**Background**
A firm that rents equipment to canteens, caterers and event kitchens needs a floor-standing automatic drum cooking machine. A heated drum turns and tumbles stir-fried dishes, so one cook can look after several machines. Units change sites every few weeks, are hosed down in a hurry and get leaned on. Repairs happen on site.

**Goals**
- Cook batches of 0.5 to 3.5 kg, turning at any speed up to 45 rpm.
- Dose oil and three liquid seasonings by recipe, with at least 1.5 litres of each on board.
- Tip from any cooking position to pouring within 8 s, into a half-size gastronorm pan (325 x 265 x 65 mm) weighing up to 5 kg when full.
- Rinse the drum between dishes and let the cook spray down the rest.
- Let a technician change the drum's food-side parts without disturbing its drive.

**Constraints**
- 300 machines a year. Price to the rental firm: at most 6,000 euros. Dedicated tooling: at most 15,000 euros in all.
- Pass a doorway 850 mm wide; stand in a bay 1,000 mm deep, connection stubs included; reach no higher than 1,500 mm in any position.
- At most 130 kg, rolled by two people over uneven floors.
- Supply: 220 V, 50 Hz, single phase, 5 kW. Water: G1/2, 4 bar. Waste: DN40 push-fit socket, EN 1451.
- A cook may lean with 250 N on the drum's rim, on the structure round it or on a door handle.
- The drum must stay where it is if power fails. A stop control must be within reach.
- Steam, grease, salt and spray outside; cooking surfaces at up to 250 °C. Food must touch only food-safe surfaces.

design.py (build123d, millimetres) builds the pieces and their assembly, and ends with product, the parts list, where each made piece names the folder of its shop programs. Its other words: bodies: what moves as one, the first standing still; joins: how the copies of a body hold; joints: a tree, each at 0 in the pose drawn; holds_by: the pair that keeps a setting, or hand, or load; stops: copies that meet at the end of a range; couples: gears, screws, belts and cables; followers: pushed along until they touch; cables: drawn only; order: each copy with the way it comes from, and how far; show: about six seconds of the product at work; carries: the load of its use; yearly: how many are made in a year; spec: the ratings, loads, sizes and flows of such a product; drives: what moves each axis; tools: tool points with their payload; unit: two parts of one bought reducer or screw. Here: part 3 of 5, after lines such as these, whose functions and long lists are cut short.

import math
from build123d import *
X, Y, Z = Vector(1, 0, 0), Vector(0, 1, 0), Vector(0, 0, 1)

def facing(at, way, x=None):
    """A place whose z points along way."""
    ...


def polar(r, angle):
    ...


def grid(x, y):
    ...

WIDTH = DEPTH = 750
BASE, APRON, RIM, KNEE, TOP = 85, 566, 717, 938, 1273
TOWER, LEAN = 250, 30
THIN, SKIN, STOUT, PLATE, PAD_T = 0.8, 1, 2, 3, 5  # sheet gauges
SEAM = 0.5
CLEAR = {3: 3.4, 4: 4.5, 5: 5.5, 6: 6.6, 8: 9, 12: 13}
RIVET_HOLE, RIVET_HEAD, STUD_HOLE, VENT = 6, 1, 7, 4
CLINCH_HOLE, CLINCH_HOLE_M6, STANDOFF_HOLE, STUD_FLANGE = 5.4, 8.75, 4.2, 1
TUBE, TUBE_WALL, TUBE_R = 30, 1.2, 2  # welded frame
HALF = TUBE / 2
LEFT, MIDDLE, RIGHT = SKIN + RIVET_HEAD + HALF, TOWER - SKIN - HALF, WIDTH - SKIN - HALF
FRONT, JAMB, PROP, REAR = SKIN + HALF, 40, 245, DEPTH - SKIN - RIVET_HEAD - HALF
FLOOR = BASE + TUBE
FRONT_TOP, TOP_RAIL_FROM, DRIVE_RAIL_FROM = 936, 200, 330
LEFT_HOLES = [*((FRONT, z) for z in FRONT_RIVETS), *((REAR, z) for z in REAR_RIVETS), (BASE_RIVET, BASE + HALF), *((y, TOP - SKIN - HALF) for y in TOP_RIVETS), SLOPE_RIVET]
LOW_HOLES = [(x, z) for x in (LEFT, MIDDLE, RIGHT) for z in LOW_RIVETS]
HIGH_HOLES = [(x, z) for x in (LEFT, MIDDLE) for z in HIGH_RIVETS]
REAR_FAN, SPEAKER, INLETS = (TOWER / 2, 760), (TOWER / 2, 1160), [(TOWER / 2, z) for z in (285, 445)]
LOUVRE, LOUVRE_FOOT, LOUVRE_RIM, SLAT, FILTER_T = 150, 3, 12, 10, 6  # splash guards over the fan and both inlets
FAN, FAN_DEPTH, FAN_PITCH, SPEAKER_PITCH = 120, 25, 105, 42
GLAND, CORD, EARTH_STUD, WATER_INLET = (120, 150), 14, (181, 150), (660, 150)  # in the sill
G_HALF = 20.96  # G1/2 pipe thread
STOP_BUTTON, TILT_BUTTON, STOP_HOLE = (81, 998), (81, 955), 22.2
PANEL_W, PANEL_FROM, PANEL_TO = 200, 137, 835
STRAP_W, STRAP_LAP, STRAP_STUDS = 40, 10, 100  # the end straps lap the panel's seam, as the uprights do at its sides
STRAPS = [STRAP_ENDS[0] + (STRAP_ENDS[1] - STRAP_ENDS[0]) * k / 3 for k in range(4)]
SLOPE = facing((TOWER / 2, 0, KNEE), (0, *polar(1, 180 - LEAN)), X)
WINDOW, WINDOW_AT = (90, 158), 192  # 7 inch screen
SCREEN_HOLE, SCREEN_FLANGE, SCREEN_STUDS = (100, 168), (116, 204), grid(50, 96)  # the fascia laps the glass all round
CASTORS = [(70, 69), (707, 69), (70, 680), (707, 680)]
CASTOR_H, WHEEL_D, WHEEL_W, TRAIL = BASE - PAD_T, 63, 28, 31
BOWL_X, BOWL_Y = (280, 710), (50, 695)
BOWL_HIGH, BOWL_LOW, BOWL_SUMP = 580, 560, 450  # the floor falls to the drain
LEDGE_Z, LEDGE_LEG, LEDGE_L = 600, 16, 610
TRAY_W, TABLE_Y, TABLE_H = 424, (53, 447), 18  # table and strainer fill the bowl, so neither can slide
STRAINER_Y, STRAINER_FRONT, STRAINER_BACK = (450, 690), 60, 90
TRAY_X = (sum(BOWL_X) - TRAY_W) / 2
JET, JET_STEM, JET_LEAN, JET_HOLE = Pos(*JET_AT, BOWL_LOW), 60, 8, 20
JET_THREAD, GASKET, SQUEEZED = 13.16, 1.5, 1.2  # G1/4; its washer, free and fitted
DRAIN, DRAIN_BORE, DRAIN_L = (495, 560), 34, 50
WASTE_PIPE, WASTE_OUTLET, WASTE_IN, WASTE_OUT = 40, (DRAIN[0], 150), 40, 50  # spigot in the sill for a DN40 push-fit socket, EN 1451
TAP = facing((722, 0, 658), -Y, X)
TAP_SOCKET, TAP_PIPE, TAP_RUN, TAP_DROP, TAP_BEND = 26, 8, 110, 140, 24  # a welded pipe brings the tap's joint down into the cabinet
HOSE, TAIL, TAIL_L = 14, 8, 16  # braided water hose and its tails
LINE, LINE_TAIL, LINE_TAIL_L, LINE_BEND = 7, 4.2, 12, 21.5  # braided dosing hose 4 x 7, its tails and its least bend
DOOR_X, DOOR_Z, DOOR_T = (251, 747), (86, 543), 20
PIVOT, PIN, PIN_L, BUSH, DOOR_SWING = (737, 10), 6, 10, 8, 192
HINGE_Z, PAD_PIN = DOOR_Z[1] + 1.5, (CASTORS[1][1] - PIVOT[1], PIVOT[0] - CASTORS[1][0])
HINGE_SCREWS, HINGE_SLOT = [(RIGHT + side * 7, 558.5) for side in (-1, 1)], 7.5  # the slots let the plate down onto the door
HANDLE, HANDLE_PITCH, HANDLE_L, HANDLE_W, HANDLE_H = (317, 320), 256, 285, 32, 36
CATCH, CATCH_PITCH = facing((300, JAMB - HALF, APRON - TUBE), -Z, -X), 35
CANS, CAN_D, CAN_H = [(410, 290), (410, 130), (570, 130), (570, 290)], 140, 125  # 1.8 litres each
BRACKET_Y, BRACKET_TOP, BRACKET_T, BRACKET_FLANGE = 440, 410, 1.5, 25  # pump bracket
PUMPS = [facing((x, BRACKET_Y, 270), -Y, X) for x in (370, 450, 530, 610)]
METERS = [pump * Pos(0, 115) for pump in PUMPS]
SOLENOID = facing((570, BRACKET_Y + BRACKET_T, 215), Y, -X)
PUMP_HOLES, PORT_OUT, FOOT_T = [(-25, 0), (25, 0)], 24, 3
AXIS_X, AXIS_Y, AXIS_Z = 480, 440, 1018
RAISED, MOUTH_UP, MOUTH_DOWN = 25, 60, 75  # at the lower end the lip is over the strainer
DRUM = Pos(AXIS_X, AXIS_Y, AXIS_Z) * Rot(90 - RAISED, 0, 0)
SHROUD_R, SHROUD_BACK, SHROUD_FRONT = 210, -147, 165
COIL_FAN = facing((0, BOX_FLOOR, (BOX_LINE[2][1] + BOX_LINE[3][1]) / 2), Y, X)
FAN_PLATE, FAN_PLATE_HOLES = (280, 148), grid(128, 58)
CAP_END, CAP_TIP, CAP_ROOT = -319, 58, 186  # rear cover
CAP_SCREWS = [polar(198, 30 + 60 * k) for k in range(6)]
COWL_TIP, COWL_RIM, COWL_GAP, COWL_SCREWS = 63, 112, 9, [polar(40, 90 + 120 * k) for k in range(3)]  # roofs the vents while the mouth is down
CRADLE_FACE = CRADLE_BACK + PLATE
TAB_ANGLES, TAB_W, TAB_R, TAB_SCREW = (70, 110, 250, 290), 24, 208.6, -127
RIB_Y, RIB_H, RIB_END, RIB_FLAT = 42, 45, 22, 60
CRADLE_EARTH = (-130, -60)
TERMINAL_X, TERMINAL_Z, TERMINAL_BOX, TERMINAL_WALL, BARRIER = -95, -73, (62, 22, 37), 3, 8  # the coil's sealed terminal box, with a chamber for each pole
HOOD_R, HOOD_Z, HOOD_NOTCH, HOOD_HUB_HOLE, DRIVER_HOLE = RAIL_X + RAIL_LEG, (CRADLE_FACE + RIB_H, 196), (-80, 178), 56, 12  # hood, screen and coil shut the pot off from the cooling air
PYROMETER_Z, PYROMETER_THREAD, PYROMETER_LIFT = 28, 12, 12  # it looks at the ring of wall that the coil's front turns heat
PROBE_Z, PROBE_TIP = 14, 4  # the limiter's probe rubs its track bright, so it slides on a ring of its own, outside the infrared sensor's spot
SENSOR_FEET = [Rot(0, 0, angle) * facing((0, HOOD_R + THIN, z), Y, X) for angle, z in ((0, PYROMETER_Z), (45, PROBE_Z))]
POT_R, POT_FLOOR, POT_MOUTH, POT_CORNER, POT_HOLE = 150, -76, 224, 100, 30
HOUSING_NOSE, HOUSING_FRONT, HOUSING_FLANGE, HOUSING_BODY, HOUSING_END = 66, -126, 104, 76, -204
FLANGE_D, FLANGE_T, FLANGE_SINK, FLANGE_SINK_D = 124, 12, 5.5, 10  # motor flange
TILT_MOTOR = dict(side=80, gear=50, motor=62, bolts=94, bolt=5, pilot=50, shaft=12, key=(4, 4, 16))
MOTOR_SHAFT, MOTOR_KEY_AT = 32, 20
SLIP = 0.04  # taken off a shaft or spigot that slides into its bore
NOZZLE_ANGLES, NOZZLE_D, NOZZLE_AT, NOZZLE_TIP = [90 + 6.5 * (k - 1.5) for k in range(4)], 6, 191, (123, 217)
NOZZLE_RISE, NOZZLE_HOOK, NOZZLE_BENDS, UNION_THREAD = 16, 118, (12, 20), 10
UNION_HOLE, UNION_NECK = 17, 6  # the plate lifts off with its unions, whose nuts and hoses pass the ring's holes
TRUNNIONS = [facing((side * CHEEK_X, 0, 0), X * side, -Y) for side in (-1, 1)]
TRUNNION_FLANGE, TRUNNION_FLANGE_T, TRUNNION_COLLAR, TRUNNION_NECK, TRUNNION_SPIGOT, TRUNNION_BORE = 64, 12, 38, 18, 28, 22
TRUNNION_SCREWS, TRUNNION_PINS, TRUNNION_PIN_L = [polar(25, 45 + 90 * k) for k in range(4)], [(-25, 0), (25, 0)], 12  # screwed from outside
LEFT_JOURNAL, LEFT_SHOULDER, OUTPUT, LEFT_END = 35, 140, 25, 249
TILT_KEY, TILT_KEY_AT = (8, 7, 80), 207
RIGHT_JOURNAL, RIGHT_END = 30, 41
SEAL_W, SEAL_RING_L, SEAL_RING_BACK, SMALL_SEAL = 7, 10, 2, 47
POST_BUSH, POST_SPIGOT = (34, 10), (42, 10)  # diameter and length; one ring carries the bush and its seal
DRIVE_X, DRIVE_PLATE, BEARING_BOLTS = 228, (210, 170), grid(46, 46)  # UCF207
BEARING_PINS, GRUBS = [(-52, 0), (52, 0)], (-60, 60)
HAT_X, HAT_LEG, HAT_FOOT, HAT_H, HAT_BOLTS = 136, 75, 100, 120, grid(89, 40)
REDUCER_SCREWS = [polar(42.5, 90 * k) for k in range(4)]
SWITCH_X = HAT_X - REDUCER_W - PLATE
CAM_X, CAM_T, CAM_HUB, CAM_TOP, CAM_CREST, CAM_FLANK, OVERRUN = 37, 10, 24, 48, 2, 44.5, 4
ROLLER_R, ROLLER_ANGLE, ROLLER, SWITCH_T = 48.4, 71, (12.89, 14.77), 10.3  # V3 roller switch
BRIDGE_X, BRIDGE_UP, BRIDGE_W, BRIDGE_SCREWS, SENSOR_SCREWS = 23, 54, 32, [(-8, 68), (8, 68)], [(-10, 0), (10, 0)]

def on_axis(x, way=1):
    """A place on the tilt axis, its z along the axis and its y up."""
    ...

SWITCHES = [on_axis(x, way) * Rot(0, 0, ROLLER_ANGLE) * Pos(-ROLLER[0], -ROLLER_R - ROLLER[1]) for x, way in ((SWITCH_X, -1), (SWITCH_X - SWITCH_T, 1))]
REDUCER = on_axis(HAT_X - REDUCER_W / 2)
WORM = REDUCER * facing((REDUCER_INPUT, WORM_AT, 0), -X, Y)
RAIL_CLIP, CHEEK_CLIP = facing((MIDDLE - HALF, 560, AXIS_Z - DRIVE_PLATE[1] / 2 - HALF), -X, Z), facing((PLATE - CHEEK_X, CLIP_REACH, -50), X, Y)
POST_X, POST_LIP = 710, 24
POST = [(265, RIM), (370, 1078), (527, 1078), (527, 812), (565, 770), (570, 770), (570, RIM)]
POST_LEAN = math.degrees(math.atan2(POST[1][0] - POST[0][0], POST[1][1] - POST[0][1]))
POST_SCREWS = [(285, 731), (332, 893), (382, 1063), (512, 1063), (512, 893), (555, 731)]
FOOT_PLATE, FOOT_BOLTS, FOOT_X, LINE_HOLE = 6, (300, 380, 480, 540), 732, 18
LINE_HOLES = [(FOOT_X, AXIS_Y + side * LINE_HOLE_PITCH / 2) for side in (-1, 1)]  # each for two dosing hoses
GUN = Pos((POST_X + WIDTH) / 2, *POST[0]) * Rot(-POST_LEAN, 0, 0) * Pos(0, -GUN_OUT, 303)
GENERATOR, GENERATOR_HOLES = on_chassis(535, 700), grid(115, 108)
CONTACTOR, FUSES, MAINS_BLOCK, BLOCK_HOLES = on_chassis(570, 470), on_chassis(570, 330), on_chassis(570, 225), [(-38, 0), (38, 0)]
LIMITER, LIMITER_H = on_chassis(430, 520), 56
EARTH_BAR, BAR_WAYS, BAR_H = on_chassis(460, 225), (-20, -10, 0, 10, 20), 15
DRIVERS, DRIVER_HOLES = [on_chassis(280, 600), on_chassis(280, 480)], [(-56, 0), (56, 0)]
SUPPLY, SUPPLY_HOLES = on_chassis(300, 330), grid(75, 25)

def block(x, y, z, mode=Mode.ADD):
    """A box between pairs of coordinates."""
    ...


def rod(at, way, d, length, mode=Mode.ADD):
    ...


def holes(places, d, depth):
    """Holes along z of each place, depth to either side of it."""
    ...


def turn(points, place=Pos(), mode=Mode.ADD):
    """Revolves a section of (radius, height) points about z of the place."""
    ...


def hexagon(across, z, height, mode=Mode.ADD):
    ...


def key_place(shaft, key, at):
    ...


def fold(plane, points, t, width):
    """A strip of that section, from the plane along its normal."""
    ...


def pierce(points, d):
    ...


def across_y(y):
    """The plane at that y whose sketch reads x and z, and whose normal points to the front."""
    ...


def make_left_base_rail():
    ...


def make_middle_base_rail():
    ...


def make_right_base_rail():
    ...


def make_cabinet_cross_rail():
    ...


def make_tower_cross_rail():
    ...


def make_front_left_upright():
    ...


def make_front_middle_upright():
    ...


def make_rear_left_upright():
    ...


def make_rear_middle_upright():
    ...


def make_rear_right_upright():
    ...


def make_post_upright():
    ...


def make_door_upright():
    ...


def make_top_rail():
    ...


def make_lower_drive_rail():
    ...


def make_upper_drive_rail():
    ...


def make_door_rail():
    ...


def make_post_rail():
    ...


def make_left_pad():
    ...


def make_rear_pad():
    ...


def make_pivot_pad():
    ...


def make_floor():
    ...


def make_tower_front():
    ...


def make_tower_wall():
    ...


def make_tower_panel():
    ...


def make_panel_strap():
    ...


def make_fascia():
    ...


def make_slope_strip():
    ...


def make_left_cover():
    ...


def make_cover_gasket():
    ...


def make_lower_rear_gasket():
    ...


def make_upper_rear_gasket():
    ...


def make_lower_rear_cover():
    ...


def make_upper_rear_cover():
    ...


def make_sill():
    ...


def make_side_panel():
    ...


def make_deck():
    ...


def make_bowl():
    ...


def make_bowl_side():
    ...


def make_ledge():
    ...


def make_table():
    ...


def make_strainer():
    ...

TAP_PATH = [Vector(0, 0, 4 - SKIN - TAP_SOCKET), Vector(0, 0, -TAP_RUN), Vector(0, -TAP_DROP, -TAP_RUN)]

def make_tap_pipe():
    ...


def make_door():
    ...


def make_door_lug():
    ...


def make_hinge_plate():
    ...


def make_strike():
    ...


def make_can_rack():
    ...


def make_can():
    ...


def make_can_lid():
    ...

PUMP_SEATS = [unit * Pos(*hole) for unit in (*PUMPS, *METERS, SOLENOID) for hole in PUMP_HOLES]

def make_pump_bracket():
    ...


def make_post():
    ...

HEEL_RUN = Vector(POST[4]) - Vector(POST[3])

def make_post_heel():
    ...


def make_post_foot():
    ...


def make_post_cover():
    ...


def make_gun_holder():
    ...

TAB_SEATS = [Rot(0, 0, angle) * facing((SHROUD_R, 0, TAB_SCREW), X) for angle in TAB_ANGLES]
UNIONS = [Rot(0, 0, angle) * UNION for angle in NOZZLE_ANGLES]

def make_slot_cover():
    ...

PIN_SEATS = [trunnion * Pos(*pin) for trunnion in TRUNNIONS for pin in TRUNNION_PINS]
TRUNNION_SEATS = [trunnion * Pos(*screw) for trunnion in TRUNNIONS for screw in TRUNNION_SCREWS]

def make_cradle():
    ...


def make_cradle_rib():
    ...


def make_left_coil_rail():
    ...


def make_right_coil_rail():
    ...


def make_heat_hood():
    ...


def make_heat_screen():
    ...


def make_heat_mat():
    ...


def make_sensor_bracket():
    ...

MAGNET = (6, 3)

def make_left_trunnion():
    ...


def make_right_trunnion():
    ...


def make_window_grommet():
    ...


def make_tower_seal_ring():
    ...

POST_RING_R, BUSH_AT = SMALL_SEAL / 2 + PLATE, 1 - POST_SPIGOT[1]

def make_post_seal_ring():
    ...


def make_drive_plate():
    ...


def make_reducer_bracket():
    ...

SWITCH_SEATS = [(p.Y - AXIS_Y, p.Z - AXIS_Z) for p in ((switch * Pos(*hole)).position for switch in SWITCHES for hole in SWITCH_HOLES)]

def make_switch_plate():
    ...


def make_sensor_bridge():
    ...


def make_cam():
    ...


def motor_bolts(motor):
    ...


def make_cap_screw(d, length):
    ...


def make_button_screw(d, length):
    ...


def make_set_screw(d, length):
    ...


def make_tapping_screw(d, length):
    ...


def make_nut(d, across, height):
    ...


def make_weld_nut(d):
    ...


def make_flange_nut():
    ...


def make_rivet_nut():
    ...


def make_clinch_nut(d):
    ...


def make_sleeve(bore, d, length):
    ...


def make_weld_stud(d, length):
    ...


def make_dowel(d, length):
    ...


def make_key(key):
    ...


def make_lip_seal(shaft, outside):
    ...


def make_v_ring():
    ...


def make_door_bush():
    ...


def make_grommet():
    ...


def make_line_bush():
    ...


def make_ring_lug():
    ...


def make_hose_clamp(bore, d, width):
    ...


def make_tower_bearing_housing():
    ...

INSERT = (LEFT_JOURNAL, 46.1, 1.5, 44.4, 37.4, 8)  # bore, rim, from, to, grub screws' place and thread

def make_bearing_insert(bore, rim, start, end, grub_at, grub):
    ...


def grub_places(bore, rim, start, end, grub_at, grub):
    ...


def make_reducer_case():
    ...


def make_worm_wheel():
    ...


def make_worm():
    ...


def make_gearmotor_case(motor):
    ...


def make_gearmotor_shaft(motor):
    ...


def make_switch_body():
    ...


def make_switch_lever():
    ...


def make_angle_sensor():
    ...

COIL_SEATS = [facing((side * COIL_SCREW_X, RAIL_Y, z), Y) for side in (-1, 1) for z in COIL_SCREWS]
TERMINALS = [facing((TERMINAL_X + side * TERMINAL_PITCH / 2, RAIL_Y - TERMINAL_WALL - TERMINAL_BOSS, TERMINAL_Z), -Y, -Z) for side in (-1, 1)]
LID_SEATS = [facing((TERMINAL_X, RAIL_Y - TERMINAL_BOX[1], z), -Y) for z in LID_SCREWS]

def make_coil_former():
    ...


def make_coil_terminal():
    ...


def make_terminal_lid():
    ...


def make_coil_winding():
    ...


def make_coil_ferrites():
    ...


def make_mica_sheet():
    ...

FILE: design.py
PYROMETER_PLUG, FAN_PLUG = (-16, 0, 13), (-FAN / 2 - 6, -39, 10)


def make_pyrometer():
    with BuildPart() as sensor:
        turn([(0, -7), (4, -7), (4, -8), (PYROMETER_THREAD / 2, -8), (PYROMETER_THREAD / 2, 18), (0, 18)])
        hexagon(14, 0, 4)
        rod(PYROMETER_PLUG, X, 8, 14)  # keyed socket
    return sensor.part


def make_pot_probe():
    track = POT_R - POT_CORNER + math.sqrt((POT_CORNER + STOUT) ** 2 - (POT_FLOOR + POT_CORNER - PROBE_Z - PROBE_TIP / 2) ** 2)  # where the pot's corner begins
    tip = track - HOOD_R - THIN - PYROMETER_LIFT - BRACKET_T
    with BuildPart() as probe:  # the pot holds its sprung plunger about 4 in, of 8; plunger and body are drawn as one
        turn([(0, tip), (PROBE_TIP / 2, tip), (5, tip + 3), (5, tip + 5), (2.5, tip + 5), (2.5, -8), (PYROMETER_THREAD / 2, -8), (PYROMETER_THREAD / 2, 18), (0, 18)])
        hexagon(14, 0, 4)
        rod(PYROMETER_PLUG, X, 8, 14)  # keyed socket
    return probe.part


def make_fan_frame():
    with BuildPart() as frame:
        with BuildSketch():
            RectangleRounded(FAN, FAN, 6)
            Circle(57.8, mode=Mode.SUBTRACT)
            pierce(grid(FAN_PITCH / 2, FAN_PITCH / 2), 4.3)
        extrude(amount=FAN_DEPTH)
        with BuildSketch():
            Circle(21)
            for angle in (45, 135):
                Rectangle(FAN, 4, angle)
        extrude(amount=3.4)
        rod((0, 0, 0), Z, 8, 14)
        rod(FAN_PLUG, X, 9, 7)  # keyed socket
    return frame.part


def make_fan_rotor():
    with BuildPart() as rotor:
        turn([(4, 3.8), (21, 3.8), (21, 23), (19.5, 24.5), (0, 24.5), (0, 14), (4, 14)])
        with Locations(*[Rot(0, 0, 360 / 7 * k) * Pos(0, 0, 14) * Rot(38, 0, 0) for k in range(7)]):
            block((17, 55), (-12, 12), (-0.6, 0.6))
    return rotor.part


def make_louvre_frame():
    with BuildPart() as frame:
        with BuildSketch():
            RectangleRounded(LOUVRE - 4, LOUVRE - 4, 4)
            pierce([(0, 0)], FAN - 4)
            pierce(grid(FAN_PITCH / 2, FAN_PITCH / 2), CLEAR[4])
        extrude(amount=LOUVRE_RIM)
        block((5 - LOUVRE / 2, LOUVRE / 2 - 5), (5 - LOUVRE / 2, LOUVRE / 2 - 5), (LOUVRE_FOOT, LOUVRE_RIM), Mode.SUBTRACT)
    return frame.part


def make_louvre():
    opening = LOUVRE - 2 * SLAT
    with BuildPart() as louvre:  # it clips onto its frame; the slats fall outward and overlap
        with BuildSketch():
            RectangleRounded(LOUVRE, LOUVRE, 6)
            Rectangle(opening, opening, mode=Mode.SUBTRACT)
        extrude(amount=LOUVRE_RIM + SLAT)
        with BuildSketch():
            RectangleRounded(LOUVRE - 4, LOUVRE - 4, 4)
        extrude(amount=LOUVRE_RIM, mode=Mode.SUBTRACT)
        with BuildSketch(Plane.YZ.offset(-opening / 2)):
            with Locations(*[(SLAT * k - opening / 2, LOUVRE_RIM) for k in range(opening // SLAT + 1)]):
                Polygon((0, 0), (1.5, 0), (1.5 - SLAT, SLAT), (-SLAT, SLAT), align=None)
        extrude(amount=opening)
    return louvre.part


def make_filter_mat():
    with BuildPart() as mat:
        block((5 - LOUVRE / 2, LOUVRE / 2 - 5), (5 - LOUVRE / 2, LOUVRE / 2 - 5), (LOUVRE_RIM - FILTER_T, LOUVRE_RIM))
    return mat.part


def make_speaker():
    with BuildPart() as speaker:
        with BuildSketch():
            RectangleRounded(52, 52, 5)
            pierce(grid(SPEAKER_PITCH / 2, SPEAKER_PITCH / 2), CLEAR[3])
        extrude(amount=STOUT)
        turn([(0, 0), (23, 0), (23, STOUT), (17, 18), (20, 18), (20, 32), (0, 32)])
        turn([(0, 0), (21, 0), (8, 13), (0, 10)], mode=Mode.SUBTRACT)
    return speaker.part


def make_screen():
    seat, (x, y) = -SKIN - STUD_FLANGE, (size / 2 for size in SCREEN_FLANGE)
    with BuildPart() as screen:
        block((SEAM - SCREEN_HOLE[0] / 2, SCREEN_HOLE[0] / 2 - SEAM), (SEAM - SCREEN_HOLE[1] / 2, SCREEN_HOLE[1] / 2 - SEAM), (seat, 0))
        block((-x, x), (-y, y), (seat - 4, seat))
        block((-42, 42), (-70, 70), (-18, seat - 4))
        holes([Pos(*stud, seat) for stud in SCREEN_STUDS], 5.2, 4)
    return screen.part


STOP_TRAVEL = 3


def make_stop_switch():
    with BuildPart() as body:
        turn([(0, -30), (10, -30), (10, -16), (11, -16), (11, 0), (12.5, 0), (12.5, 1.4), (11.7, 2.2), (8.6, 2.2), (8.6, -0.3 - STOP_TRAVEL), (0, -0.3 - STOP_TRAVEL)])
        for x in (-5.5, 0, 5.5):
            block((x - 0.25, x + 0.25), (-1.4, 1.4), (-37, -30))
    return body.part


def make_stop_button():
    with BuildPart() as button:
        rod((0, 0, -0.3), Z, 17, 5)
        fillet(button.edges().sort_by(Axis.Z)[-1], 1)
    return button.part


def foot_plate(x, y, points, d):
    block((-x, x), (-y, y), (0, FOOT_T))
    holes([Pos(*point) for point in points], CLEAR[d], FOOT_T)


POLES, POLE_Z = (-21, -7, 7, 21), 45
GENERATOR_POSTS = [(-42, -110, 80), (-28, -110, 80), (-90, 110, 58), (-105, 110, 58), (75, -110, 80)]  # mains below, coil above, earth
SUPPLY_SCREWS = [(-100, -42 + 9.5 * k, 18) for k in range(9)]  # L, N, earth, three minus, three plus


def make_generator():
    with BuildPart() as generator:
        foot_plate(135, 116, GENERATOR_HOLES, 4)
        with GridLocations(1, 14, 1, 15):
            block((-135, 135), (-1.5, 1.5), (FOOT_T, 45))  # heat sink, its fins along the air's way
        block((-135, 135), (-100, 100), (45, 110))
        for x, y, z in GENERATOR_POSTS:
            rod((x, y, z), Y * -y, 9, 12)
        block((135, 141), (-8, 8), (75, 85))
    return generator.part


def switchgear(poles, height, half):
    """A moulded block on a foot, with a row of screw terminals above and one below."""
    foot_plate(45, 12, BLOCK_HOLES, 4)
    block((-28, 28), (-half, half), (0, height))
    holes([Pos(x, y, height) for x in poles for y in (8 - half, half - 8)], 7, 4)


def make_contactor():
    with BuildPart() as contactor:
        switchgear(POLES, POLE_Z + 15, 40)
        block((-28, 28), (-22, 22), (0, 85))
    return contactor.part


def make_fuse_block():
    with BuildPart() as fuses:
        switchgear(POLES[1:], POLE_Z + 10, 40)
        for x in POLES[1:]:
            block((x - 6, x + 6), (-20, 20), (0, 70))  # fuse carriers
    return fuses.part


def make_mains_block():
    with BuildPart() as terminals:
        switchgear(POLES[1:3], POLE_Z + 8, 22)
    return terminals.part


def make_limiter():
    with BuildPart() as limiter:
        switchgear(POLES, LIMITER_H, 22)
        rod((0, 0, LIMITER_H), Z, 8, 4)  # reset button
    return limiter.part


def make_earth_bar():
    with BuildPart() as bar:
        foot_plate(45, 6, BLOCK_HOLES, 4)
        block((-28, 28), (-6, 6), (0, BAR_H))
        holes([Pos(x, 0, BAR_H) for x in BAR_WAYS], 7, 1)
    return bar.part


def make_motor_driver():
    with BuildPart() as driver:
        foot_plate(62, 38, DRIVER_HOLES, 4)
        block((-49, 49), (-38, 38), (0, 34))
        block((-45, 45), (38, 46), (14, 26))  # plug-in terminals
    return driver.part


def make_power_supply():
    with BuildPart() as supply:
        block((-107.5, 107.5), (-57.5, 57.5), (0, 30))
        block((-107.5, -92), (-50, 57.5), (18, 30), Mode.SUBTRACT)  # the step for its terminals
        holes([Pos(screw) for screw in SUPPLY_SCREWS], 6, 2)
        turn([(12, -1), (28, -1), (28, 0), (12, 0)], Pos(55, 0, 30), Mode.SUBTRACT)  # its fan
        holes([Pos(*hole) for hole in SUPPLY_HOLES], 4, 4.5)
    return supply.part


def make_gland():
    with BuildPart() as gland:
        turn([(0, -10), (12.5, -10), (12.5, 3), (12.9, 3), (12.9, 12), (14.4, 12), (14.4, 22), (9.5, 30), (0, 30)])
        hexagon(30, 0, 7)
        hexagon(30, 9, 10)
        holes([Pos()], CORD + 0.2, 31)
    return gland.part


# ---- Bought units: liquids
def hose_tail(tip, d=TAIL, length=TAIL_L):
    """A barbed tail; z of the place runs from its tip into the fitting."""
    r = d / 2
    barbs = [point for z in range(0, length - 4, 4) for point in ((r, z), (r + 0.5, z + 3), (r + 0.5, z + 4))]
    turn([(0, 0), *barbs, (r, length - 4), (r, length), (0, length)], tip)


VALVE_INLET, TEE_TAILS = facing((0, -36, PORT_OUT), Y, X), [Pos(0, 0, -60), facing((0, 28, -34), -Y, X)]
METER_TAIL, UNION_TAIL = facing((0, 20 + LINE_TAIL_L, PORT_OUT), -Y, X), Pos(0, 0, -UNION_NECK - LINE_TAIL_L)


def make_pump():
    with BuildPart() as pump:
        foot_plate(30, 12, PUMP_HOLES, 4)
        block((-14, 14), (-12, 12), (0, 14))
        rod((0, -45, PORT_OUT), Y, 34, 65)
        block((-20, 20), (20, 48), (4, 44))
        rod((0, 34, 44), Z, 10, 12)  # inlet
        rod((0, 48, PORT_OUT), Y, 10, 12)  # outlet
    return pump.part


def make_flow_meter():
    with BuildPart() as meter:
        foot_plate(30, 12, PUMP_HOLES, 4)
        rod((0, 0, 0), Z, 38, 40)
        rod((0, -32, PORT_OUT), Y, 10, 52)  # push-in inlet
        hose_tail(METER_TAIL, LINE_TAIL, LINE_TAIL_L)
        block((-6, 6), (-4, 4), (40, 46))
    return meter.part


def make_solenoid_valve():
    with BuildPart() as valve:
        foot_plate(30, 12, PUMP_HOLES, 4)
        block((-14, 14), (-20, 20), (0, 36))
        hose_tail(VALVE_INLET)
        rod((0, 20, PORT_OUT), Y, 14, 16)  # push-in outlet
        block((-16, 16), (-16, 16), (36, 66))
    return valve.part


def make_union():
    with BuildPart() as union:
        turn([(0, -UNION_NECK), (UNION_THREAD / 2, -UNION_NECK), (UNION_THREAD / 2, 0), (4.5, 0), (4.5, 10), (0, 10)])
        hose_tail(UNION_TAIL, LINE_TAIL, LINE_TAIL_L)
        hexagon(12, 0, 3.5)
        hexagon(11, 4.5, 4.5)
        rod((0, 0, 0), Z, NOZZLE_D, 10, Mode.SUBTRACT)
        holes([Pos()], 3, UNION_NECK + LINE_TAIL_L)
    return union.part


def make_drain():
    r, pipe = DRAIN_BORE / 2, WASTE_PIPE / 2
    with BuildPart() as drain:  # welded under the bowl, which so runs dry
        turn([(r, 0), (30, 0), (30, -2), (pipe, -2), (pipe, -DRAIN_L), (r, -DRAIN_L)])
        for x, y in ((r + 1, 1.5), (1.5, r + 1)):
            block((-x, x), (-y, y), (-5, -2))
    return drain.part


JET_MOUTH, ELBOW_MOUTH = Pos(0, 0, JET_STEM - 4) * Rot(-JET_LEAN, 0, 0), Vector(0, -18, -22)


def make_wash_jet():
    aim = Plane(JET_MOUTH).z_dir
    with BuildPart() as jet:  # aimed up the pot when its mouth is right down
        turn([(0, -16), (JET_THREAD / 2, -16), (JET_THREAD / 2, 0), (6, 0), (6, JET_STEM), (0, JET_STEM)])
        hexagon(17, 0, 5)
        rod(JET_MOUTH.position, aim, 8, 10)
        rod((0, 0, -16), Z, 5, JET_STEM + 13, Mode.SUBTRACT)
        rod(JET_MOUTH.position, aim, 3, 10, Mode.SUBTRACT)
        with Locations(JET_MOUTH):
            block((-0.8, 0.8), (-5, 5), (8.5, 10), Mode.SUBTRACT)  # the slit that spreads the fan
    return jet.part


def make_jet_elbow():
    with BuildPart() as elbow:
        hexagon(17, -17, 9.5)
        rod((0, 0, -30), Z, 15, 13)
        rod(ELBOW_MOUTH, Y, 14, 18)
        rod((0, 0, -16), Z, JET_THREAD, 9, Mode.SUBTRACT)
        rod((0, 0, -25), Z, 6, 9, Mode.SUBTRACT)
        rod(ELBOW_MOUTH, Y, 8, 12, Mode.SUBTRACT)
        rod(ELBOW_MOUTH, Y, 5, 18, Mode.SUBTRACT)
    return elbow.part


def make_water_tee():
    with BuildPart() as tee:  # G1/2 inlet, with the check valves ahead of both branches
        turn([(0, -44), (12, -44), (12, -SKIN), (G_HALF / 2, -SKIN), (G_HALF / 2, 20), (0, 20)])
        hexagon(26, -9, 9 - SKIN)
        rod(TEE_TAILS[1].position - Y * TAIL_L, -Y, 12, 6)
        for tip in TEE_TAILS:
            hose_tail(tip)
        holes([Pos()], 5, 60)
        rod(TEE_TAILS[1].position, -Y, 5, 28, Mode.SUBTRACT)
    return tee.part


def make_tap_socket():
    with BuildPart() as socket:
        turn([(G_HALF / 2, 0), (14, 0), (14, TAP_SOCKET - 6), (7, TAP_SOCKET), (TAP_PIPE / 2, TAP_SOCKET), (TAP_PIPE / 2, TAP_SOCKET - 4), (3, TAP_SOCKET - 4), (3, 19), (G_HALF / 2, 19)])
    return socket.part


def make_tap_tail():
    with BuildPart() as tail:
        hose_tail(Pos())
        rod((0, 0, TAIL_L), Z, 12, 8)
        rod((0, 0, TAIL_L + 4), Z, TAP_PIPE, 4, Mode.SUBTRACT)
        holes([Pos()], 5, TAIL_L + 4)
    return tail.part


TAP_OUTLET = (0, 36, 25)


def make_angle_valve():
    with BuildPart() as valve:  # G1/2 in its socket and at the hose
        turn([(0, -16), (G_HALF / 2, -16), (G_HALF / 2, 0), (18, 0), (18, 2), (14, 8), (11, 8), (11, 40), (6, 42), (6, 46), (0, 46)])
        rod((0, 0, TAP_OUTLET[2]), Y, 18, TAP_OUTLET[1])
        rod(TAP_OUTLET, -Y, 23, 14)  # the hose's nut
        rod((0, 0, -16), Z, 6, 46, Mode.SUBTRACT)
        rod((0, 0, TAP_OUTLET[2]), Y, 5, TAP_OUTLET[1], Mode.SUBTRACT)
    return valve.part


def make_valve_knob():
    with BuildPart() as knob:
        turn([(0, 46), (15, 46), (17, 49), (17, 58), (13, 62), (0, 62)])
        holes([Pos(*polar(20, 60 * k), 54) for k in range(6)], 10, 9)
    return knob.part


GUN_HEAD = facing((0, 0, 98), (0, *polar(1, POST_LEAN)))  # level, over the post's top


def make_gun_body():
    with BuildPart() as gun:
        turn([(0, 6), (19, 6), (17, 24), (16, 40), (17, 70), (18, 102), (0, 102)])
    return gun.part


def make_gun_fittings():
    with BuildPart() as fittings:
        turn([(0, -38), (8, -38), (10, -16), (10, 0), (19, 0), (20, 1), (20, 5), (19, 6), (0, 6)])  # hose nut and collar
        with Locations((0, 0, 107)):
            Sphere(17.5)
        turn([(0, 5), (14, 5), (15, 24), (22, 30), (22, 52), (20, 54), (0, 54)], GUN_HEAD)  # spray head
        with Locations(facing((0, 25, 114), X)):
            Torus(22, 1.5)  # wire loop
        add(make_gun_body(), mode=Mode.SUBTRACT)
    return fittings.part


def make_gun_lever():
    with BuildPart() as lever:
        with BuildSketch(Plane((0, -22, 58), X, (0, -1, 0.1))):
            with BuildLine():
                ThreePointArc((-11, -20), (0, -31), (11, -20))
                Line((11, -20), (8, 28))
                ThreePointArc((8, 28), (0, 36), (-8, 28))
                Line((-8, 28), (-11, -20))
            make_face()
        extrude(amount=5)
        fillet(lever.faces().sort_by(Axis.Y)[0].edges(), 2)
        block((-5, 5), (-21, 0), (78, 84))
        add(make_gun_body(), mode=Mode.SUBTRACT)
    return lever.part


# ---- Bought units: fittings
def make_handle():
    half = HANDLE_L / 2
    with BuildPart() as handle:
        with BuildSketch(Plane.YZ):
            with BuildLine():
                ThreePointArc((-half, 7), (0, HANDLE_H), (half, 7))
                Polyline((half, 7), (half, 0), (half - 32, 0))
                ThreePointArc((half - 32, 0), (0, HANDLE_H - 11), (32 - half, 0))
                Polyline((32 - half, 0), (-half, 0), (-half, 7))
            make_face()
        extrude(amount=HANDLE_W, both=True)
        with BuildSketch():
            SlotOverall(HANDLE_L - 1, HANDLE_W, rotation=90)
        extrude(amount=HANDLE_H + 1, mode=Mode.INTERSECT)
        fillet(handle.faces().sort_by(Axis.Z)[-1].edges(), 3)
        holes([Pos(0, side * HANDLE_PITCH / 2) for side in (-1, 1)], 4, 8)
    return handle.part


def make_catch_housing():
    with BuildPart() as housing:
        block((-23, 23), (0.8, 14), (0, 3))
        block((-12, 12), (0.8, 14), (0, 13))
        holes([Pos(side * CATCH_PITCH / 2, 7.4) for side in (-1, 1)], 3.5, 3)
        block((-10, 10), (0, 11.8), (2, 11), Mode.SUBTRACT)
    return housing.part


def make_catch_magnet():
    with BuildPart() as magnet:
        block((-10, 10), (0, 11.8), (2, 11))
        block((-10, 10), (0, 2), (3.5, 9.5), Mode.SUBTRACT)
    return magnet.part


AXLE, FORK_GAP, FORK_T = (TRAIL, 0, WHEEL_D / 2 - CASTOR_H), 32, 2.5


def make_castor_head():
    with BuildPart() as head:
        turn([(0, -10.4), (8.5, -10.4), (8.5, -8.4), (6, -8.4), (6, -5.5), (24, -5.5), (24, -2), (22, 0), (6, 0), (6, 14), (5, 15), (0, 15)])
    return head.part


def make_castor_fork(pedal):
    top = -5.7
    with BuildPart() as fork:
        with BuildSketch(Plane.XZ):
            Polygon((-20, top), (-17, top - 14), (TRAIL - 9, AXLE[2] - 7), (TRAIL + 10, AXLE[2] - 7), (TRAIL + 8, top - 8), (TRAIL - 2, top), align=None)
        extrude(amount=FORK_GAP / 2 + FORK_T, both=True)
        block((-TRAIL, 2 * TRAIL), (-FORK_GAP / 2, FORK_GAP / 2), (-CASTOR_H, top - FORK_T), Mode.SUBTRACT)
        rod((0, 0, top), -Z, 46, FORK_T)
        if pedal:  # released; the pedal is drawn as one with its fork
            fold(across_y(24), [(72, top - 13), (62, top - 6), (TRAIL - 4, top - 6)], FORK_T, 48)
        turn([(0, -26), (5, -26), (7, -23), (7, -FORK_GAP / 2), (4, -FORK_GAP / 2), (4, FORK_GAP / 2), (7, FORK_GAP / 2), (7, 23), (5, 26), (0, 26)], facing(AXLE, Y))
        holes([Pos(0, 0, top)], 12.2, 2 * FORK_T)
    return fork.part


def make_wheel_centre():
    with BuildPart() as centre:
        half = [(4.1, FORK_GAP / 2 - 0.2), (9, FORK_GAP / 2 - 0.2), (10, 8), (21, 8), (22, WHEEL_W / 2 + 0.5), (25, WHEEL_W / 2 + 0.5)]
        turn(half + [(r, -z) for r, z in half[::-1]], facing(AXLE, Y))
    return centre.part

def make_tyre():
    with BuildPart() as tyre:
        turn([(25, -WHEEL_W / 2), (WHEEL_D / 2, -WHEEL_W / 2), (WHEEL_D / 2, WHEEL_W / 2), (25, WHEEL_W / 2)], facing(AXLE, Y))
        fillet(tyre.edges().filter_by(GeomType.CIRCLE).group_by(SortBy.RADIUS)[-1], 5)
    return tyre.part


# ---- Where the copies go
def along_x(x, y, z):
    return facing((x, y, z), X, Y)


def along_y(x, y, z):
    return facing((x, y, z), Y, X)


def under(place, t):
    """The same axis, t further down and turned over."""
    return place * Pos(0, 0, -t) * Rot(180, 0, 0)


LEFT_SEATS = [facing((LEFT - HALF, y, z), -X) for y, z in LEFT_HOLES]
REAR_SEATS = [facing((x, REAR + HALF, z), Y) for x, z in LOW_HOLES + HIGH_HOLES]
HINGE_SEATS = [facing((x, JAMB - HALF, z), -Y) for x, z in HINGE_SCREWS]
BACK = REAR + HALF + RIVET_HEAD  # inner face of the rear covers
CASTOR_SEATS = [Pos(x, y, CASTOR_H) * Rot(0, 0, -90) for x, y in CASTORS]
PANEL_STUDS = [facing(((TOWER + side * STRAP_STUDS) / 2, SKIN, z), Y) for z in STRAPS for side in (-1, 1)]
SCREEN = SLOPE * Pos(0, WINDOW_AT)
SCREEN_SEATS = [under(SCREEN * Pos(*stud), SKIN) for stud in SCREEN_STUDS]
EARTHS = [facing((EARTH_STUD[0], BACK - SKIN, EARTH_STUD[1]), -Y, Z), DRUM * Pos(*CRADLE_EARTH, CRADLE_FACE) * Rot(0, 0, 180)]
CLIPS = [RAIL_CLIP, DRUM * CHEEK_CLIP]
FAN_SEATS = [DRUM * COIL_FAN, facing((REAR_FAN[0], BACK, REAR_FAN[1]), -Y, X)]
FANS = [FAN_SEATS[0] * Pos(0, 0, FAN_DEPTH) * Rot(180, 0, 0), FAN_SEATS[1]]
FAN_SCREWS = [seat * Pos(*hole) for seat in FAN_SEATS for hole in grid(FAN_PITCH / 2, FAN_PITCH / 2)]
LOUVRES = [facing((x, BACK + THIN, z), Y, -X) for x, z in (REAR_FAN, *INLETS)]
INLET_SCREWS = [seat * Pos(*hole) for seat in LOUVRES[1:] for hole in grid(FAN_PITCH / 2, FAN_PITCH / 2)]
SPEAKER_SEAT = facing((SPEAKER[0], BACK, SPEAKER[1]), -Y, X)
SPEAKER_SCREWS = [SPEAKER_SEAT * Pos(*hole) for hole in grid(SPEAKER_PITCH / 2, SPEAKER_PITCH / 2)]
STOP, HOLD = (facing((TOWER, *button), X, Y) for button in (STOP_BUTTON, TILT_BUTTON))
GLAND_SEAT, TEE = facing((GLAND[0], BACK, GLAND[1]), Y, -X), facing((WATER_INLET[0], BACK, WATER_INLET[1]), Y, -X)
DRAIN_SEAT, JET_SEAT, HANDLE_SEAT = Pos(*DRAIN, BOWL_LOW - SKIN), JET * Pos(0, 0, SQUEEZED), facing((HANDLE[0], 0, HANDLE[1]), -Y, X)
TAP_TAIL = TAP * facing(TAP_PATH[-1] - Y * (TAIL_L + 4), Y, X)
WASTE_TAILS = [DRAIN_SEAT * Pos(0, 0, -DRAIN_L), facing((WASTE_OUTLET[0], BACK - WASTE_IN, WASTE_OUTLET[1]), Y, X)]
TAILS = [*(TEE * tip for tip in TEE_TAILS), SOLENOID * VALVE_INLET, TAP_TAIL]
JET_ELBOW = JET * Rot(0, 0, 90)
LINE_TAILS = [*(meter * METER_TAIL for meter in METERS), *(DRUM * union * UNION_TAIL for union in UNIONS)]
COWL = DRUM * Pos(0, 0, CAP_END - COWL_GAP - SKIN)
TOWER_BEARING, POST_RING = on_axis(DRIVE_X, -1), on_axis(POST_X, -1)
TOWER_INSERT, KEY_SIDE = TOWER_BEARING * Rot(0, 0, 90), Rot(0, 0, 270 - RAISED)
GRUB_SEATS = [TOWER_INSERT * place for place in grub_places(*INSERT)]
SHAFTS = [DRUM * trunnion for trunnion in TRUNNIONS]
SPIN_SEAT, SENSOR = DRUM * Pos(0, 0, HOUSING_END - FLANGE_T), on_axis(BRIDGE_X + PLATE)
BOX_SEATS = [DRUM * COIL_FAN * Pos(*hole) for hole in FAN_PLATE_HOLES]
HEEL = facing((POST_X + STOUT, *POST[3]), (0, HEEL_RUN.Y, -HEEL_RUN.X), (0, HEEL_RUN.X, HEEL_RUN.Y))
NOZZLES = [DRUM * union * Rot(0, 0, 90 - angle) for union, angle in zip(UNIONS, NOZZLE_ANGLES)]
SIDEWAYS = Plane.YZ.location  # for plates whose sketch reads y and z
FRONTWAYS = Plane.XZ.location  # and x and z

if __name__ == "__main__":
    rivet_nut, cover_screw, clinch_nut = make_rivet_nut(), make_button_screw(4, 12), make_clinch_nut(4)
    stud, flange_nut, m3_screw, m4_screw = make_weld_stud(5, 12), make_flange_nut(), make_cap_screw(3, 6), make_button_screw(4, 8)
    m8_screw, m12_weld_nut, grooved_pin, grommet = make_cap_screw(8, 12), make_weld_nut(12), make_dowel(PIN, PIN_L), make_grommet()
    assembly = Compound(children=[
        along_y(LEFT, FRONT - HALF, BASE + HALF) * make_left_base_rail(),  # Left base rail-1
        along_y(MIDDLE, FRONT - HALF, BASE + HALF) * make_middle_base_rail(),  # Middle base rail-1
        along_y(RIGHT, JAMB + HALF, BASE + HALF) * make_right_base_rail(),  # Right base rail-1
        *[facing((MIDDLE + HALF, y, BASE + HALF), X, -Y) * make_cabinet_cross_rail() for y in (JAMB, REAR)],  # Cabinet cross rail
        *[facing((LEFT + HALF, y, z), X, -Y) * make_tower_cross_rail() for y, z in ((FRONT, BASE + HALF), (REAR, BASE + HALF), (REAR, TOP - SKIN - HALF), (REAR, APRON))],  # Tower cross rail
        Pos(LEFT, FRONT, FLOOR) * make_front_left_upright(),  # Front left upright-1
        Pos(MIDDLE, FRONT, FLOOR) * make_front_middle_upright(),  # Front middle upright-1
        Pos(LEFT, REAR, FLOOR) * make_rear_left_upright(),  # Rear left upright-1
        Pos(MIDDLE, REAR, FLOOR) * make_rear_middle_upright(),  # Rear middle upright-1
        Pos(RIGHT, REAR, FLOOR) * make_rear_right_upright(),  # Rear right upright-1
        Pos(RIGHT, PROP, FLOOR) * make_post_upright(),  # Post upright-1
        Pos(RIGHT, JAMB, FLOOR) * make_door_upright(),  # Door upright-1
        along_y(LEFT, TOP_RAIL_FROM, TOP - SKIN - HALF) * make_top_rail(),  # Top rail-1
        along_y(MIDDLE, FRONT + HALF, AXIS_Z - DRIVE_PLATE[1] / 2 - HALF) * make_lower_drive_rail(),  # Lower drive rail-1
        along_y(MIDDLE, DRIVE_RAIL_FROM, AXIS_Z + DRIVE_PLATE[1] / 2 + HALF) * make_upper_drive_rail(),  # Upper drive rail-1
        along_x(TOWER, JAMB, APRON - HALF) * make_door_rail(),  # Door rail-1
        along_y(RIGHT, PROP + HALF, RIM - SKIN - HALF) * make_post_rail(),  # Post rail-1
        *[Pos(*CASTORS[i], CASTOR_H) * Rot(0, 0, angle) * make_left_pad() for i, angle in ((0, 180), (2, 90))],  # Left pad
        Pos(*CASTORS[1], CASTOR_H) * Rot(0, 0, -90) * make_pivot_pad(),  # Pivot pad-1
        Pos(*CASTORS[3], CASTOR_H) * make_rear_pad(),  # Rear pad-1
        *[Pos(x, y, BASE) * m12_weld_nut for x, y in CASTORS],  # Castor nut
        Pos(0, 0, FLOOR) * make_floor(),  # Floor-1
        Pos() * make_tower_front(),  # Tower front-1
        Pos(TOWER - SKIN, 0, 0) * SIDEWAYS * make_tower_wall(),  # Tower wall-1
        Pos(TOWER / 2, SKIN, (PANEL_FROM + PANEL_TO) / 2) * FRONTWAYS * make_tower_panel(),  # Tower panel-1
        *[Pos(TOWER / 2, SKIN + PLATE, z) * FRONTWAYS * make_panel_strap() for z in STRAPS],  # Panel strap
        *[seat * stud for seat in PANEL_STUDS],  # Panel stud
        *[seat * Pos(0, 0, PLATE) * flange_nut for seat in PANEL_STUDS],  # Panel nut
        SLOPE * make_fascia(),  # Fascia-1
        Pos(LEFT - HALF, 0, 0) * SIDEWAYS * make_slope_strip(),  # Slope strip-1
        Pos(SKIN - THIN, 0, 0) * SIDEWAYS * make_left_cover(),  # Left cover-1
        Pos(SKIN, 0, 0) * SIDEWAYS * make_cover_gasket(),  # Cover gasket-1
        Pos(0, BACK + THIN, 0) * FRONTWAYS * make_lower_rear_cover(),  # Lower rear cover-1
        Pos(0, BACK + THIN, 0) * FRONTWAYS * make_upper_rear_cover(),  # Upper rear cover-1
        Pos(0, BACK, 0) * FRONTWAYS * make_lower_rear_gasket(),  # Lower rear gasket-1
        Pos(0, BACK, 0) * FRONTWAYS * make_upper_rear_gasket(),  # Upper rear gasket-1
        *[seat * make_louvre_frame() for seat in LOUVRES],  # Louvre frame
        *[seat * make_louvre() for seat in LOUVRES],  # Louvre
        *[seat * make_filter_mat() for seat in LOUVRES[1:]],  # Filter mat
        *[seat * Pos(0, 0, LOUVRE_FOOT) * m4_screw for seat in INLET_SCREWS],  # Louvre screw
        *[under(seat, THIN) * make_nut(4, 7, 3.2) for seat in INLET_SCREWS],  # Louvre nut
        *[seat * rivet_nut for seat in LEFT_SEATS + REAR_SEATS + HINGE_SEATS],  # Rivet nut
        *[seat * Pos(0, 0, RIVET_HEAD + THIN) * cover_screw for seat in LEFT_SEATS + REAR_SEATS],  # Cover screw
        Pos(0, BACK, 0) * FRONTWAYS * make_sill(),  # Sill-1
        Pos(WIDTH - SKIN, 0, 0) * SIDEWAYS * make_side_panel(),  # Side panel-1
        *[seat * make_castor_head() for seat in CASTOR_SEATS],  # Castor head
        *[seat * make_castor_fork(True) for seat in CASTOR_SEATS[:2]],  # Braked fork
        *[seat * make_castor_fork(False) for seat in CASTOR_SEATS[2:]],  # Castor fork
        *[seat * make_wheel_centre() for seat in CASTOR_SEATS],  # Wheel centre
        *[seat * make_tyre() for seat in CASTOR_SEATS],  # Tyre

        Pos() * make_deck(),  # Deck-1
        Pos() * make_bowl(),  # Bowl-1
        *[Pos(x, 0, 0) * SIDEWAYS * make_bowl_side() for x in (BOWL_X[0] - SKIN, BOWL_X[1])],  # Bowl side
        *[Pos(x, sum(BOWL_Y) / 2, LEDGE_Z) * Rot(0, 0, angle) * make_ledge() for x, angle in zip(BOWL_X, (0, 180))],  # Ledge
        Pos(TRAY_X, TABLE_Y[1], LEDGE_Z + TABLE_H) * Rot(180, 0, 0) * make_table(),  # Receiving table-1
        Pos(TRAY_X, STRAINER_Y[0], LEDGE_Z) * make_strainer(),  # Strainer-1
        DRAIN_SEAT * make_drain(),  # Drain-1
        WASTE_TAILS[1] * make_sleeve(WASTE_PIPE - 3, WASTE_PIPE, WASTE_IN + WASTE_OUT),  # Waste pipe-1
        *[tail * Pos(0, 0, 8) * make_hose_clamp(WASTE_PIPE, WASTE_PIPE + 7, 12) for tail in WASTE_TAILS],  # Waste clamp
        JET * Pos(0, 0, (SQUEEZED - GASKET) / 2) * make_sleeve(13.3, 19, GASKET),  # Jet washer-1
        JET_SEAT * make_wash_jet(),  # Wash jet-1
        under(JET, SKIN) * make_nut(JET_THREAD, 18, 5),  # Wash jet nut-1
        JET_ELBOW * make_jet_elbow(),  # Jet elbow-1
        TAP * make_angle_valve(),  # Angle valve-1
        TAP * make_valve_knob(),  # Valve knob-1
        under(TAP, SKIN) * make_tap_socket(),  # Tap socket-1
        TAP * make_tap_pipe(),  # Tap pipe-1
        TAP_TAIL * make_tap_tail(),  # Tap tail-1
        TEE * make_water_tee(),  # Water tee-1
        TEE * make_nut(G_HALF, 26, 6),  # Water tee nut-1
        *[tail * Pos(0, 0, 2) * make_hose_clamp(TAIL + 1, HOSE + 0.8, 7) for tail in TAILS],  # Hose clamp
        *[tail * Pos(0, 0, 3) * make_hose_clamp(LINE_TAIL + 1, LINE + 0.8, 5) for tail in LINE_TAILS],  # Line clamp

        Pos() * make_door(),  # Door-1
        *[Pos(*PIVOT, z) * make_door_lug() for z in (DOOR_Z[0] + SKIN, DOOR_Z[1] - SKIN - PLATE)],  # Door lug
        Pos(*PIVOT, HINGE_Z) * make_hinge_plate(),  # Hinge plate-1
        *[seat * Pos(0, 0, RIVET_HEAD + PLATE) * cover_screw for seat in HINGE_SEATS],  # Hinge screw
        *[place * make_door_bush() for place in (under(Pos(*PIVOT, DOOR_Z[0]), 0), Pos(*PIVOT, DOOR_Z[1]))],  # Door bush
        *[Pos(*PIVOT, z) * grooved_pin for z in (CASTOR_H, HINGE_Z - PIN_L / 2)],  # Door pin
        Pos(CATCH.position - Z * SEAM) * make_strike(),  # Door strike-1
        HANDLE_SEAT * make_handle(),  # Handle-1
        *[under(HANDLE_SEAT * Pos(0, side * HANDLE_PITCH / 2), SKIN) * m4_screw for side in (-1, 1)],  # Handle screw
        CATCH * make_catch_housing(),  # Catch housing-1
        CATCH * make_catch_magnet(),  # Catch magnet-1
        *[CATCH * Pos(side * CATCH_PITCH / 2, 7.4, 3) * make_tapping_screw(2.9, 9.5) for side in (-1, 1)],  # Catch screw
        Pos(0, 0, FLOOR + THIN) * make_can_rack(),  # Can rack-1
        *[Pos(*can, FLOOR + THIN) * make_can() for can in CANS],  # Seasoning can
        *[under(Pos(*can, FLOOR + 2 * THIN + CAN_H), 0) * make_can_lid() for can in CANS],  # Can lid
        Pos() * make_pump_bracket(),  # Pump bracket-1
        *[place * make_pump() for place in PUMPS],  # Dosing pump
        *[place * make_flow_meter() for place in METERS],  # Flow meter
        SOLENOID * make_solenoid_valve(),  # Wash valve-1
        *[under(seat, BRACKET_T) * clinch_nut for seat in PUMP_SEATS],  # Pump nut
        *[seat * Pos(0, 0, FOOT_T) * m4_screw for seat in PUMP_SEATS],  # Pump screw

        Pos(POST_X, 0, 0) * SIDEWAYS * make_post(),  # Post-1
        HEEL * make_post_heel(),  # Post heel-1
        Pos(0, 0, RIM) * make_post_foot(),  # Post foot-1
        *[facing((FOOT_X, y, RIM - SKIN - TUBE_WALL), -Z) * make_cap_screw(6, 10) for y in FOOT_BOLTS],  # Post bolt
        *[Pos(*hole, RIM + FOOT_PLATE) * make_line_bush() for hole in LINE_HOLES],  # Line bush
        *[facing((WIDTH - SKIN - STOUT, *screw), -X) * clinch_nut for screw in POST_SCREWS],  # Post nut
        Pos(WIDTH - SKIN, 0, 0) * SIDEWAYS * make_post_cover(),  # Post cover-1
        *[facing((WIDTH, *screw), X) * make_button_screw(4, 6) for screw in POST_SCREWS],  # Post cover screw
        POST_RING * make_post_seal_ring(),  # Post seal ring-1
        POST_RING * Pos(0, 0, BUSH_AT) * make_sleeve(RIGHT_JOURNAL + SLIP, POST_BUSH[0] + SLIP, POST_BUSH[1]),  # Post bush-1
        POST_RING * Pos(0, 0, SEAL_RING_BACK) * make_lip_seal(RIGHT_JOURNAL, SMALL_SEAL),  # Post seal-1
        GUN * make_gun_holder(),  # Gun holder-1
        GUN * make_gun_body(),  # Spray gun-1
        GUN * make_gun_fittings(),  # Gun fittings-1
        GUN * make_gun_lever(),  # Gun lever-1

        on_axis(DRIVE_X) * make_drive_plate(),  # Drive plate-1
        *[on_axis(DRIVE_X + PLATE) * Pos(*at) * m12_weld_nut for at in BEARING_BOLTS],  # Bearing weld nut
        *[on_axis(DRIVE_X + PLATE) * Pos(*at) * make_weld_nut(8) for at in HAT_BOLTS],  # Bracket weld nut
        on_axis(TOWER) * make_tower_seal_ring(),  # Tower seal ring-1
        SHAFTS[0] * Pos(0, 0, TRUNNION_NECK) * make_v_ring(),  # Tower seal-1
        *[TOWER_BEARING * Pos(*at, -PLATE) * grooved_pin for at in BEARING_PINS],  # Bearing pin
        TOWER_BEARING * make_tower_bearing_housing(),  # Tower bearing housing-1
        TOWER_INSERT * make_bearing_insert(*INSERT),  # Tower bearing ring-1
        *[seat * make_set_screw(8, 8) for seat in GRUB_SEATS],  # Tower bearing grub
        *[TOWER_BEARING * Pos(*at, 16) * make_cap_screw(12, 30) for at in BEARING_BOLTS],  # Bearing bolt
        on_axis(HAT_X) * make_reducer_bracket(),  # Reducer bracket-1
        *[on_axis(DRIVE_X - PLATE, -1) * Pos(*at) * make_cap_screw(8, 16) for at in HAT_BOLTS],  # Bracket bolt
        *[on_axis(HAT_X + PLATE) * Pos(*at) * m8_screw for at in REDUCER_SCREWS],  # Reducer screw
        REDUCER * make_reducer_case(),  # Reducer case-1
        REDUCER * KEY_SIDE * make_worm_wheel(),  # Worm wheel-1
        WORM * make_worm(),  # Worm-1
        WORM * make_gearmotor_case(TILT_MOTOR),  # Tilt motor-1
        WORM * make_gearmotor_shaft(TILT_MOTOR),  # Tilt motor shaft-1
        WORM * key_place(TILT_MOTOR["shaft"], TILT_MOTOR["key"], MOTOR_KEY_AT) * make_key(TILT_MOTOR["key"]),  # Tilt motor key-1
        *[under(WORM * Pos(*at), TILT_MOTOR["gear"]) * make_cap_screw(5, 60) for at in motor_bolts(TILT_MOTOR)],  # Tilt motor screw
        on_axis(SWITCH_X) * make_switch_plate(),  # Switch plate-1
        *[on_axis(SWITCH_X, -1) * Pos(*at) * m8_screw for at in REDUCER_SCREWS[:3]],  # Stop screw
        *[place * make_switch_body() for place in SWITCHES],  # End switch
        *[place * make_switch_lever() for place in SWITCHES],  # End switch lever
        *[under(on_axis(SWITCH_X) * Pos(*at), SWITCH_T) * make_cap_screw(3, 14) for at in SWITCH_SEATS],  # Switch screw
        on_axis(CAM_X) * KEY_SIDE * make_cam(),  # Cam-1
        on_axis(CAM_X) * KEY_SIDE * facing((-(OUTPUT - SLIP) / 2 - 10, 0, CAM_T / 2), -X) * make_set_screw(4, 10),  # Cam screw-1
        on_axis(BRIDGE_X) * make_sensor_bridge(),  # Sensor bridge-1
        *[under(on_axis(SWITCH_X) * Pos(*at), PLATE) * m3_screw for at in BRIDGE_SCREWS],  # Bridge screw
        SENSOR * make_angle_sensor(),  # Angle sensor-1
        *[SENSOR * Pos(*at, 1.6) * make_button_screw(3, 6) for at in SENSOR_SCREWS],  # Sensor screw

        SHAFTS[0] * make_left_trunnion(),  # Left trunnion-1
        SHAFTS[1] * make_right_trunnion(),  # Right trunnion-1
        SHAFTS[0] * key_place(OUTPUT, TILT_KEY, TILT_KEY_AT) * make_key(TILT_KEY),  # Tilt key-1
        SHAFTS[0] * Pos(0, 0, LEFT_END - MAGNET[1]) * make_dowel(*MAGNET),  # Angle magnet-1
        SHAFTS[0] * make_window_grommet(),  # Window grommet-1
        *[DRUM * seat * Pos(0, 0, -PLATE - 1) * make_dowel(PIN, TRUNNION_PIN_L) for seat in PIN_SEATS],  # Trunnion pin
        *[DRUM * seat * Pos(0, 0, TRUNNION_FLANGE_T) * make_button_screw(6, 20) for seat in TRUNNION_SEATS],  # Trunnion screw
        *[under(DRUM * seat, PLATE) * make_clinch_nut(6) for seat in TRUNNION_SEATS],  # Trunnion nut
        DRUM * make_cradle(),  # Cradle-1
        *[DRUM * Rot(0, 0, angle) * make_slot_cover() for angle in (180, 0)],  # Slot cover
        *[DRUM * Pos(0, side * RIB_Y + PLATE / 2, CRADLE_FACE) * FRONTWAYS * make_cradle_rib() for side in (-1, 1)],  # Cradle rib
        *[DRUM * Pos(*at, CRADLE_FACE) * clinch_nut for at in CAP_SCREWS],  # Cradle nut
        *[under(DRUM * seat, SHROUD_R - TAB_R + PLATE) * clinch_nut for seat in TAB_SEATS],  # Tab nut
        DRUM * make_left_coil_rail(),  # Left coil rail-1
        DRUM * make_right_coil_rail(),  # Right coil rail-1
        DRUM * make_coil_former(),  # Coil former-1
        DRUM * make_coil_winding(),  # Coil winding-1
        DRUM * make_coil_ferrites(),  # Coil ferrites-1
        DRUM * make_mica_sheet(),  # Mica sheet-1
        *[DRUM * seat * make_coil_terminal() for seat in TERMINALS],  # Coil terminal
        *[DRUM * seat * make_ring_lug() for seat in TERMINALS],  # Coil lug
        *[DRUM * seat * Pos(0, 0, 0.8) * flange_nut for seat in TERMINALS],  # Coil nut
        DRUM * make_terminal_lid(),  # Terminal lid-1
        *[DRUM * seat * Pos(0, 0, TERMINAL_WALL) * make_button_screw(3, 8) for seat in LID_SEATS],  # Terminal lid screw
        *[under(DRUM * seat, STOUT) * m4_screw for seat in COIL_SEATS],  # Coil screw
        DRUM * make_heat_hood(),  # Heat hood-1
        DRUM * Pos(0, 0, HOOD_Z[0]) * make_heat_screen(),  # Heat screen-1
        DRUM * make_heat_mat(),  # Heat mat-1
        *[DRUM * foot * make_sensor_bracket() for foot in SENSOR_FEET],  # Sensor bracket
